We sell lightweight gear to solo backpackers, who now carry a separate pot, mug and bag of gas canisters.
We want a camping pot set, a pot and a cup, that packs as one item.

1. Volume is 30,000 sets a year. Factory cost should be 18 US dollars a set or less.
2. To the brim, the pot holds at least 800 ml and the cup at least 450 ml. Each goes straight on a small gas stove and is carried and poured on its own.
3. The whole set weighs no more than 200 g.
4. Packed, it fits a space 120 mm in diameter and 165 mm high, with everything that sticks out.
5. Packed, the pot also holds two gas canisters, each 90 mm in diameter and 65 mm high. The hollow base of one drops 10 mm over the valve of the other, so the stack is 120 mm high.
6. Either vessel can be covered while it boils. Steam must escape by itself, and the cover must lift off with bare fingers.
7. Each vessel's handles carry three times its full weight without a lasting bend. They stow inside the packed size without tools and stay where the user puts them.
8. Acid food, salt and daily washing must not attack the set. We want no coating that can wear off into food, and no leaks.
9. The maker is a pressed-metalware shop. It has no blasting plant, and its tumbler cannot take thin shells.

**Design reasoning**

**What the brief fixes**

The canisters size the pot. It needs a bore over 90 mm and 120 mm of clear height. That alone is 763 ml, so a few millimetres of room round the canisters also gives the 800 ml. The hard limits are 200 g and 120 mm across.

Full to the brim, the pot holds 912 ml (8.9 N) and weighs about 0.9 N with its handles, so 10 N. Three times that is 30 N, or 15 N a handle. The cup comes to 6 N full; I take 19 N, or 9.5 N a handle.

**Metal, nesting and grip**

| Choice | Option | Result |
|---|---|---|
| Metal | Stainless steel | Shells of 0.25 mm with the same wire and brackets: about 235 g. Too heavy |
| | Aluminium | Light enough, but acid food attacks it bare, and coatings are ruled out |
| | **Titanium, 0.35 mm sheet** | 176 g for the set |
| Nesting | Cup under pot, end to end | 71 + 125.5 = 196.5 mm. Too high |
| | Cup inside pot | The mouths differ, so a second 17 g lid and its tools |
| | **Pot inside cup** | Both can have the same mouth and share one lid |
| Grip | Fixed handle, 45 mm long | 97 + 45 = 142 mm across. Too wide |
| | Folding handles of one 3 mm wire leg | 15 N x 50 mm / 2.65 mm³ = 283 MPa, past the wire's yield of 275 |
| | **Two folding wire loops** | Two legs share the load as push and pull |

Titanium is the dear choice, so the cost aim has to be served by few pieces and shared tools. Thicker sheet isn't open either: the shells and lid weigh about 140 g, and at 0.5 mm they would add 60 g.

**Two vessels with one mouth**

The pot is 97.2 mm outside with a 96.5 mm bore. That is 3.25 mm a side more than a canister, so a 90 mm base sits low despite the rounded foot. The pot is 125.5 mm high, which leaves about 123 mm under the lid's lowest point for the 120 mm stack.

The cup is 100.6 mm outside and leaves 1.35 mm a side round the pot, enough to slide and let air out. At 71 mm high it holds 551 ml. It can't usefully be taller, because the pot's folded handles fill the wall above it.

Each wall steps outward 3.5 mm below the rim, into a mouth of 104.6 mm bore with a rolled bead 109 mm across. The step is the lid's seat. The bead stiffens the edge and overhangs the folded hardware: the cup's bracket reaches a radius of 54.15 mm, the bead 54.5.

Both floors have a raised middle. The pot's is 1.1 mm high and wider than the cup's 0.6 mm one, so the pot stands on its outer ring.

**A hinge that the wall closes**

Each vessel has one 0.6 mm bracket, 42 mm high, with two upright channels open at the back. The vessel's wall closes them, so there are no pins and no holes to leak. The wire has 0.25 mm of play between channel and wall.

Each handle is a nearly triangular loop of 3 mm wire with legs 48 mm apart. Its ends enter one channel from above and below, and the legs just outside stop it sliding out. Opened together, the pair meets after 122.5 degrees. The loops and bracket then form a closed figure that can't swing sideways in the hand.

With 30 N on the pot's axis, 50 mm from the hinge, the bracket's ends take 30 x 50 / 42 = 36 N. The top is pulled off the wall, so the welds there see the most peel. Eight spot welds hold each bracket: three on each wing and two between the channels.

To hold the handles where they are put, both wire ends are bent 2 degrees too far. Over 19 mm that is 0.66 mm against 0.25 of play, so they press on the channel. I estimate 15 N mm of friction; the handle's own weight, with the vessel on its side, gives at most about 0.05 N x 25 mm = 1.2 N mm.

**A loose lid and a cool tab**

The lid's lip is 103 mm across, with 0.8 mm of play a side in either mouth. Only weight holds it, so steam lifts it and escapes.

The grip is a silicone tab with a tongue 14.5 mm high. A hollow 19 mm button under it folds through the lid's 16 mm hole and springs out beneath, so no fastener is needed. A 45 mm disc covers the hole from above.

**Pieces and processes at 30,000 sets**

| Piece | Material | Process | What it asks of the shape |
|---|---|---|---|
| Pot | Titanium grade 2, 0.35 mm | Three draws with anneals, restrike, trim, curl | Foot radius 8 mm; wall opens only toward the mouth |
| Cup | The same | Two draws, anneal, restrike, trim, curl | As the pot; the same curling tool |
| Lid | The same | Pierce and plunge the hole, draw, restrike, trim | Bend radii of at least twice the sheet |
| 2 brackets | Titanium grade 2, 0.6 mm | Blanked, curved and channelled in a die; tumbled | Channels without undercut; rounded corners |
| 4 handles | Titanium grade 2 wire, 3 mm | Bent on a wire former; tumbled | Both ends in one line once in the channel; left and right forms |
| Lid tab | Silicone | Compression moulded, post-cured | Thin, even sections; a core pin for the hollow |

The pot's sheet has the area of a 244 mm disc, 2.5 times its diameter, so one draw can't make it. A rolled and welded body would save draws but add a seam that could leak. With no blasting, and shells too thin to tumble, all metal is pickled to one matte.

None of these pieces is bought finished; the strap or bag still to be added may be.

**Order of assembly**

1. Hook the two handles over the bracket's wings into its channels.
2. Set the bracket's middle 30 mm below the rim and spot weld it. The wall now shuts the handles in.
3. Pickle and rinse the welded vessels and the lid.
4. Wet the tab's button and push it through the lid.
5. Fold the handles, stand the pot in the cup, put the printed instructions in the pot and lay the lid on.

**Check against the brief**

| Need | Verdict |
|---|---|
| 1. Cost | Not costed: open until metal, tools and labour are summed against the 18 US dollars. One lid, one mouth and curling tool, and pinless hinges serve it |
| 2. Capacity | Met: 912 ml for 800 and 551 ml for 450 |
| 2. Stove, carrying, pouring | Each vessel has its own floor and handles. Standing on a small stove and pouring are still to be tried |
| 3. Mass | Met: about 176 g |
| 4. Packed size | Met: 109 mm across, 110.4 mm with the pot pushed aside in the cup; 146 mm high with the tab; 120 and 165 mm are allowed |
| Packs as one item | Open: the pieces nest, but nothing holds the pot and lid in when the set is tipped. A strap or bag must be added, within the same mass, size and cost limits |
| 5. Canisters | Met: 96.5 mm bore, about 123 mm high |
| 6. Cover | Met for cover and steam: one lid seats on both, and only its weight holds it. Bare-finger lifting to be tested |
| 7. Handle load | To be tested. I estimate 180 to 195 MPa in the pot's wire, but the inside of the tight bends is near the 275 MPa yield. That is the cold value and heat lowers it, so the stress must be checked against the yield at the handles' hot temperature; if it is past that, the wire must be thicker |
| 7. Stowing | Met: folded handles stay inside the 109 mm |
| 7. Staying put | To be tested |
| 8. Food and leaks | Met by bare titanium, food silicone and seamless bodies without holes |
| 9. Shop limits | Met: pickled finish, no shell tumbled |

The trade-offs I accept:

- Handle friction depends on the wire former. Half a degree too little bend, in a channel 0.1 mm too deep, leaves about 5 N mm.
- The pot's lowest wires dip 1.15 mm into the cup's mouth and can touch its rim.
- The cup's seat is flat for only 0.6 mm. A lid set down 2 mm aside lies cocked until nudged.
- Two canisters of 70 mm height don't fit.

One hazard I don't accept: the handles are bare, and the cup's lowest wire is 15 mm above its base, so they can get hot over a flame and burn the hand. So each set is sold with printed instructions: open the handles before lighting the stove and, once the flame is out, hold them only through a dry glove or cloth. Before release, a trial on a lit stove must show that this protects the hand.

design.py (build123d, millimetres) builds the pieces and their assembly, and ends with product, the parts list, where each made piece names the folder of its shop programs. Its other words: bodies: what moves as one, the first standing still; joins: how the copies of a body hold; joints: a tree, each at 0 in the pose drawn; after: joints that move first; holds_by: the pair that keeps a setting, or hand, or load; loose: taken away before the rest moves; stops: copies that meet at the end of a range; order: each copy with the way it comes from, and how far; show: about six seconds of the product at work; comes_out: pulls right out; carries: the load of its use; yearly: how many are made in a year; spec: the ratings, loads, sizes and flows of such a product.

FILE: design.py
"""Nesting titanium cookset: a pot and a cup with folding wire handles, and one lid for both."""
from math import degrees, radians, sin, tan

from build123d import *


# Pot and cup
SHEET = 0.35
CUP_R, CUP_H = 50.3, 71
POT_R, POT_H = 48.6, 125.5  # takes two 110 g gas canisters, 90 across and 65 high, nested
FOOT_R = 8
RIM_R, BEAD_R = 54.5, 1.1  # both have the same mouth, so that the lid fits either
CURL = 300  # degrees that the rim is rolled through
SEAT_DEPTH, STEP_FILLET = 3.5, 2 * SHEET
CUP_PANEL_R, CUP_PANEL_H = 28, 0.6  # raised middle of the floor
POT_PANEL_R, POT_PANEL_H = 32, 1.1  # clears the cup's, so that the pot stands on its outer ring
PANEL_SLOPE, PANEL_FILLET = 3, 4
POT_TURN, TAB_TURN = 4, 28  # degrees from the cup's bracket, as packed

# Lid
LID_R, LID_H, LIP_H = 51.5, 9.5, 4
CROWN_R, CROWN_FILLET = 49, 2
DISH_R, DISH_DEPTH, DISH_SLOPE, DISH_FILLET = 23, 1.5, 2.5, 2
LID_HOLE_D, COLLAR_H = 16, 1.2  # the hole's edge is plunged, so that the tab bears on a radius

# Lid tab
DISC_D, DISC_T, DISC_FILLET = 45, 1.2, 0.8
TONGUE_W, TONGUE_H, TONGUE_FILLET = 12, 14.5, 0.5
TONGUE_T = 3
DIMPLE_D, DIMPLE_DEPTH = 8, 0.7
SEAM_Z, SEAM_PROUD = 4.5, 0.15
NECK_D = LID_HOLE_D + 0.5  # drawn free; the collar squeezes it, which seals it and stops it turning
NECK_H, BUTTON_DROP = COLLAR_H + 0.2, 0.4  # the shoulder falls outward: its rim springs out 0.6 below the collar
BUTTON_D, BUTTON_H, BUTTON_FILLET = 19, 3.4, 0.3
BUTTON_TIP_D, BUTTON_LEAD = 15, 2.5  # the cone enters the collar
HOLLOW_D = 12.5  # the button folds into it on its way in; it also clears a canister's 7/16 inch valve

# Brackets; widths are measured round the wall
STRIP = 0.6
BRACKET_W, BRACKET_H, BRACKET_CORNER = 47.5, 42, 3
BRACKET_DROP = 30  # rim to the bracket's middle
HINGE_PITCH = 14.5
CHANNEL_FLARE, CHANNEL_ROOT = 20, 2 * STRIP
WALL_PLAY, CROWN_PLAY = 0.15, 0.1  # behind the wire and round it
WELD_D, WELD_DEPTH = 3.5, 0.1
WING_WELD_AT, WING_WELD_PITCH, WEB_WELD_PITCH = 17.5, 16, 14

# Handles; reaches are measured round the wall from the hinge
WIRE_D, WIRE_BEND_R, WIRE_CHAMFER = 3, 3, 0.3
HANDLE_H, HANDLE_RISE = 48, 2.5  # between its legs; top leg over the bracket
CUP_REACH, POT_REACH = 46, 47.5
TIP_CORNER, HANDLE_SLOPE = 4.5, 51
SHOULDER_REACH, SHOULDER_GAP, SHOULDER_R = 13.5, 1, 4
LEG_BOW_AT, LEG_BOW_R = 24, 45
SLANT_BOW_AT, SLANT_BOW_R = 18, 115
WIRE_END = 22  # from each leg to the wire's end in the channel
OVERBEND = 2  # degrees at both ends: the channel springs them back into line, and so grips
HANDLE_MEET, HANDLE_SWING = 122.5, 180  # degrees: the pair meets; one alone reaches the other channel

HALF = SHEET / 2
MOUTH_R = RIM_R - 2 * BEAD_R
POT_Z = SHEET
LID_Z = POT_Z + POT_H - SEAT_DEPTH
TAB_Z = LID_H - DISH_DEPTH


def pressing(corners, radii, curl=0, flange=0):
    """A round shell. The middle of its sheet runs outward through corners, then round a bead, or part of one and a flange."""
    with BuildPart() as shell:
        with BuildSketch(Plane.XZ):
            with BuildLine():
                wall = FilletPolyline(corners, radius=radii)
                if curl:
                    bead = JernArc(wall @ 1, wall % 1, BEAD_R - HALF, -curl)
                if flange:
                    Line(bead @ 1, bead @ 1 + (bead % 1) * flange)
            trace(line_width=SHEET)
        revolve(axis=Axis.Z)
    return shell.part


def vessel(radius, height, panel_r, panel_h, curl=CURL, flange=0):
    """Drawn body with a panel in its floor, a seat for the lid and a rolled rim."""
    panel, wall, seat, mouth = panel_h + HALF, radius - HALF, height - SEAT_DEPTH - HALF, MOUTH_R + HALF
    corners = [(0, panel), (panel_r, panel), (panel_r + PANEL_SLOPE, HALF),
               (wall, HALF), (wall, seat), (mouth, seat), (mouth, height - BEAD_R)]
    radii = [PANEL_FILLET, PANEL_FILLET, FOOT_R - HALF, STEP_FILLET + HALF, STEP_FILLET + HALF]
    return pressing(corners, radii, curl, flange)


def make_cup(**rim):
    return vessel(CUP_R, CUP_H, CUP_PANEL_R, CUP_PANEL_H, **rim)


def make_pot(**rim):
    return vessel(POT_R, POT_H, POT_PANEL_R, POT_PANEL_H, **rim)


def make_lid():
    """Crown with a dish and a collar for the tab, and a narrow flange whose turned-down lip stands on the seat."""
    collar, dish, crown = LID_HOLE_D / 2 + HALF, TAB_Z - HALF, LID_H - HALF
    skirt, brim, lip = CROWN_R - HALF, LIP_H - HALF, LID_R - HALF
    corners = [(collar, TAB_Z - COLLAR_H), (collar, dish), (DISH_R, dish), (DISH_R + DISH_SLOPE, crown),
               (skirt, crown), (skirt, brim), (lip, brim), (lip, 0)]
    radii = [STEP_FILLET + HALF, DISH_FILLET, DISH_FILLET, CROWN_FILLET - HALF, STEP_FILLET + HALF, STEP_FILLET + HALF]
    return pressing(corners, radii)


def make_lid_tab():
    """Silicone grip: disc, dimpled tongue, and a hollow button that holds under the lid's collar."""
    grip_z = DISC_T + TONGUE_H - TONGUE_W / 2
    tip_z = -NECK_H - BUTTON_H
    ball_r = (DIMPLE_D ** 2 / 4 + DIMPLE_DEPTH ** 2) / (2 * DIMPLE_DEPTH)
    with BuildPart() as tab:
        with BuildSketch(Plane.XZ):
            with Locations((0, grip_z)):
                Circle(TONGUE_W / 2)
                Rectangle(TONGUE_W, grip_z, align=(Align.CENTER, Align.MAX))
        extrude(amount=TONGUE_T / 2, both=True)
        fillet(tab.edges().filter_by(lambda e: e.center().Z > 0 and abs(e.center().Y) > TONGUE_T / 4), TONGUE_FILLET)
        with Locations([(0, side * (TONGUE_T / 2 - DIMPLE_DEPTH + ball_r), grip_z) for side in (1, -1)]):
            Sphere(ball_r, mode=Mode.SUBTRACT)
        with BuildSketch():
            Circle(DISC_D / 2)
        extrude(amount=DISC_T)
        disc_top = tab.faces().filter_by(Plane.XY).sort_by(Axis.Z)[-1]
        rim, root = disc_top.outer_wire().edges(), disc_top.inner_wires()[0].edges()
        fillet(root, TONGUE_FILLET)
        fillet(tab.edges().filter_by(lambda e: e.is_same(rim[0])), DISC_FILLET)
        with BuildSketch(Plane.XY.offset(DISC_T + SEAM_Z)):
            RectangleRounded(TONGUE_W + 2 * SEAM_PROUD, TONGUE_T + 2 * SEAM_PROUD, TONGUE_FILLET + SEAM_PROUD)
        extrude(amount=SEAM_PROUD, both=True)
        with BuildSketch(Plane.XZ) as button:
            Polygon((0, 0), (HOLLOW_D / 2, 0), (HOLLOW_D / 2, tip_z), (BUTTON_TIP_D / 2, tip_z),
                    (BUTTON_D / 2, tip_z + BUTTON_LEAD), (BUTTON_D / 2, -NECK_H - BUTTON_DROP), (NECK_D / 2, -NECK_H),
                    (NECK_D / 2, 0), (BUTTON_D / 2, 0), (BUTTON_D / 2, DISC_T), (0, DISC_T), align=None)
            fillet(button.vertices().filter_by(lambda v: 0 < v.X < BUTTON_D / 2), BUTTON_FILLET)
        revolve(axis=Axis.Z)
    return tab.part


def round_wall(radius, way, gap=0, z=0):
    """The place `way` round a wall from the bracket's middle and `gap` outside it; its x points outward."""
    return Rot(Z=degrees(way / radius)) * Pos(radius + gap, 0, z)


def hinge(radius, side):
    return round_wall(radius + WALL_PLAY + WIRE_D / 2, side * HINGE_PITCH / 2)


def channelled_circle(radius, skin):
    """The bracket's back (skin 0) or front (skin STRIP) in plan: the wall's circle with two ridges."""
    crown_r = WIRE_D / 2 + CROWN_PLAY + skin
    apex = crown_r / sin(radians(CHANNEL_FLARE))
    foot = (apex + WIRE_D) * tan(radians(CHANNEL_FLARE))
    with BuildSketch(mode=Mode.PRIVATE) as plan:
        with Locations(Rot(Z=180)):
            Circle(radius + skin)
        with Locations(hinge(radius, 1), hinge(radius, -1)):
            Polygon((apex, 0), (-WIRE_D, foot), (-WIRE_D, -foot), align=None)
        fillet(plan.vertices().filter_by(lambda v: Vector(v).length > radius + WIRE_D), crown_r)
        fillet(plan.vertices().filter_by(lambda v: v.X > 0 and Vector(v).length < radius + skin + 0.01), CHANNEL_ROOT + STRIP - skin)
    return plan.sketch


def weld_marks(radius):
    """The dents of the spot welds: three on each wing and two between the channels."""
    spots = [(side * WING_WELD_AT, row * WING_WELD_PITCH) for side in (1, -1) for row in (1, 0, -1)]
    spots += [(0, row * WEB_WELD_PITCH / 2) for row in (1, -1)]
    with BuildPart() as marks:
        with Locations([round_wall(radius, way, STRIP, z) for way, z in spots]):
            Cone(WELD_D / 2 - WELD_DEPTH, WELD_D / 2 + WELD_DEPTH, 2 * WELD_DEPTH, rotation=(0, 90, 0))
    return marks.part


def bracket(radius):
    """Plate curved to the wall, with two channels that the wall closes; z = 0 is its middle."""
    chord = 2 * (radius + STRIP / 2) * sin(BRACKET_W / 2 / radius)
    front, back, marks = channelled_circle(radius, STRIP), channelled_circle(radius, 0), weld_marks(radius)
    with BuildPart() as plate:
        with BuildSketch():
            add(front)
            add(back, mode=Mode.SUBTRACT)
        extrude(amount=BRACKET_H, both=True)
        with BuildSketch(Plane.YZ):
            RectangleRounded(chord, BRACKET_H, BRACKET_CORNER)
        extrude(amount=2 * radius, mode=Mode.INTERSECT)
        add(marks, mode=Mode.SUBTRACT)
    return plate.part


def make_cup_bracket():
    return bracket(CUP_R)


def make_pot_bracket():
    return bracket(POT_R)


def handle_corners(radius, reach, side):
    """The wire's corners from its lower end to its upper, and the bend radius at each; z = 0 is the bracket's middle."""
    lie_r = radius + WIRE_D / 2
    top = BRACKET_H / 2 + HANDLE_RISE
    low = top - HANDLE_H
    pivot = hinge(radius, side)
    tip = round_wall(lie_r, side * (HINGE_PITCH / 2 + reach), z=low)  # here it lies on the wall
    places = [pivot * Pos(Z=low + WIRE_END), pivot * Pos(Z=low),
              tip * Pos(Y=-side * LEG_BOW_AT), tip * Pos(Y=side * TIP_CORNER),
              tip * Pos(Y=-side * SLANT_BOW_AT, Z=(SLANT_BOW_AT + TIP_CORNER) * tan(radians(HANDLE_SLOPE))),
              round_wall(lie_r, side * (HINGE_PITCH / 2 + SHOULDER_REACH), SHOULDER_GAP, top),
              pivot * Pos(Z=top), pivot * Pos(Z=top - WIRE_END)]
    return [p.position for p in places], [WIRE_BEND_R, LEG_BOW_R, WIRE_BEND_R, SLANT_BOW_R, SHOULDER_R, WIRE_BEND_R]


def handle(radius, reach, side):
    """Three-cornered wire loop, bowed to lie along the wall."""
    corners, radii = handle_corners(radius, reach, side)
    with BuildPart() as loop:
        with BuildLine():
            FilletPolyline(corners, radius=radii)
        with BuildSketch(Plane(corners[0])):
            Circle(WIRE_D / 2)
        sweep()
        chamfer(loop.faces().filter_by(GeomType.PLANE).edges(), WIRE_CHAMFER)
    return loop.part


def make_cup_handle_left():
    return handle(CUP_R, CUP_REACH, -1)


def make_cup_handle_right():
    return handle(CUP_R, CUP_REACH, 1)


def make_pot_handle_left():
    return handle(POT_R, POT_REACH, -1)


def make_pot_handle_right():
    return handle(POT_R, POT_REACH, 1)


ON_CUP = Pos(Z=CUP_H - BRACKET_DROP)
ON_POT = Pos(Z=POT_Z + POT_H - BRACKET_DROP) * Rot(Z=POT_TURN)

if __name__ == "__main__":
    assembly = Compound(children=[
        Location() * make_cup(),  # Cup-1
        ON_CUP * make_cup_bracket(),  # Cup bracket-1
        ON_CUP * make_cup_handle_left(),  # Cup handle left-1
        ON_CUP * make_cup_handle_right(),  # Cup handle right-1
        Pos(Z=POT_Z) * make_pot(),  # Pot-1
        ON_POT * make_pot_bracket(),  # Pot bracket-1
        ON_POT * make_pot_handle_left(),  # Pot handle left-1
        ON_POT * make_pot_handle_right(),  # Pot handle right-1
        Pos(Z=LID_Z) * make_lid(),  # Lid-1
        Pos(Z=LID_Z + TAB_Z) * Rot(Z=TAB_TURN) * make_lid_tab(),  # Lid tab-1
    ])

TITANIUM = {"material": "titanium grade 2", "finish": "matte titanium"}
SIDES = {"left": -1, "right": 1}
HANDLES = [(name, hand, side, radius, place)
           for name, radius, place in (("Cup", CUP_R, ON_CUP), ("Pot", POT_R, ON_POT))
           for hand, side in SIDES.items()]
POT_LIFT, LID_LIFT = CUP_H + 10, 30


def swings(angle):
    return {f"{name} {hand} swing": angle for name, hand, *_ in HANDLES}


def fitting(vessel_name):
    """The handles are hooked over the bracket's wings into its channels; welding it to the wall shuts them in."""
    steps = [{"put": [f"{name} handle {hand}-1"], "path": [[-6, 0, 0], [-9, side * 30, 0]],
              "turn": {"at": list((place * hinge(radius, side)).position), "axis": [0, 0, -side], "angle": 90}}
             for name, hand, side, radius, place in HANDLES if name == vessel_name]
    return [{"put": [f"{vessel_name}-1"]},
            {"group": f"{vessel_name} hinge", "steps": [{"put": [f"{vessel_name} bracket-1"]}, *steps]},
            {"put": [f"@{vessel_name} hinge"], "from": [1, 0, 0], "travel": 45}]


product = {
    "name": "Nesting titanium cookset",
    "yearly": 30000,
    "pieces": {
        "Cup": {"folder": "cup", **TITANIUM},
        "Pot": {"folder": "pot", **TITANIUM},
        "Lid": {"folder": "lid", **TITANIUM},
        "Lid tab": {"folder": "lid_tab", "material": "silicone", "finish": "#4a4548 silicone"},  # food grade, translucent smoke, post-cured
        "Cup bracket": {"folder": "cup_bracket", **TITANIUM},
        "Pot bracket": {"folder": "pot_bracket", **TITANIUM},
        **{f"{name} handle {hand}": {"folder": f"{name.lower()}_handle_{hand}", **TITANIUM} for name, hand, *_ in HANDLES},
    },
    "bodies": {
        "Cup": ["Cup-1", "Cup bracket-1"],
        "Pot": ["Pot-1", "Pot bracket-1"],
        "Lid": ["Lid-1", "Lid tab-1"],
        **{f"{name} handle {hand}": [f"{name} handle {hand}-1"] for name, hand, *_ in HANDLES},
    },
    "joins": [
        ["Cup bracket-1", "Cup-1", "weld"],  # eight resistance spot welds
        ["Pot bracket-1", "Pot-1", "weld"],  # eight resistance spot welds
        ["Lid tab-1", "Lid-1", "snap"],  # the hollow button folds through the collar and springs out under it
    ],
    "joints": [
        # Pot and lid lie loose: each can also turn and be carried off, and the lid fits the cup as well
        {"name": "pot lift", "type": "slide", "on": "Cup", "moves": "Pot", "at": [0, 0, POT_Z], "axis": [0, 0, 1], "range": [0, POT_LIFT], "comes_out": True},
        {"name": "lid lift", "type": "slide", "on": "Pot", "moves": "Lid", "at": [0, 0, LID_Z], "axis": [0, 0, 1], "range": [0, LID_LIFT], "loose": True},
        # The range is one handle's with its mate folded; opened together they stop each other at HANDLE_MEET
        # The sprung wire ends rub on the channel and on the wall behind it; they are drawn in line
        *[{"name": f"{name} {hand} swing", "type": "hinge", "on": name, "moves": f"{name} handle {hand}",
           "at": list((place * hinge(radius, side)).position), "axis": [0, 0, -side], "range": [0, HANDLE_SWING],
           "holds_by": [f"{name} handle {hand}-1", f"{name} bracket-1"], **({"after": {"pot lift": POT_LIFT}} if name == "Pot" else {})}
          for name, hand, side, radius, place in HANDLES],
    ],
    "stops": [
        {"joint": "pot lift", "at": 0, "between": ["Pot-1", "Cup-1"]},
        {"joint": "lid lift", "at": 0, "between": ["Lid-1", "Pot-1"]},
        *[{"joint": f"{name} {hand} swing", "at": angle, "between": [f"{name} handle {hand}-1", stop]}
          for name, hand, *_ in HANDLES for angle, stop in ((0, f"{name}-1"), (HANDLE_SWING, f"{name} bracket-1"))],
    ],
    "order": [
        *fitting("Cup"),
        {"group": "pot", "steps": fitting("Pot")},
        {"put": ["@pot"], "from": [0, 0, 1], "travel": POT_LIFT},
        {"group": "lid", "steps": [{"put": ["Lid-1"]}, {"put": ["Lid tab-1"], "from": [0, 0, 1], "travel": 15}]},
        {"put": ["@lid"], "from": [0, 0, 1], "travel": LID_LIFT},
    ],
    "show": [
        {"move": {"pot lift": POT_LIFT}, "seconds": 1.2},
        {"move": swings(HANDLE_MEET), "seconds": 1.4},
        {"move": {"lid lift": LID_LIFT}, "seconds": 0.9},
        {"move": {"lid lift": 0}, "seconds": 0.7},
        {"move": swings(0), "seconds": 1},
        {"move": {"pot lift": 0}, "seconds": 1},
    ],
    "carries": [{"on": ["Pot-1"], "newtons": 9}],  # full of water
    "spec": {
        "size": [2 * RIM_R, 2 * RIM_R, LID_Z + TAB_Z + DISC_T + TONGUE_H],
        "grams": 178,
        "loads": [{"on": f"{name} handle {hand}-1", "newtons": {"Cup": 9.5, "Pot": 15}[name], "way": [0, 0, 1]} for name, hand, *_ in HANDLES],
    },
}
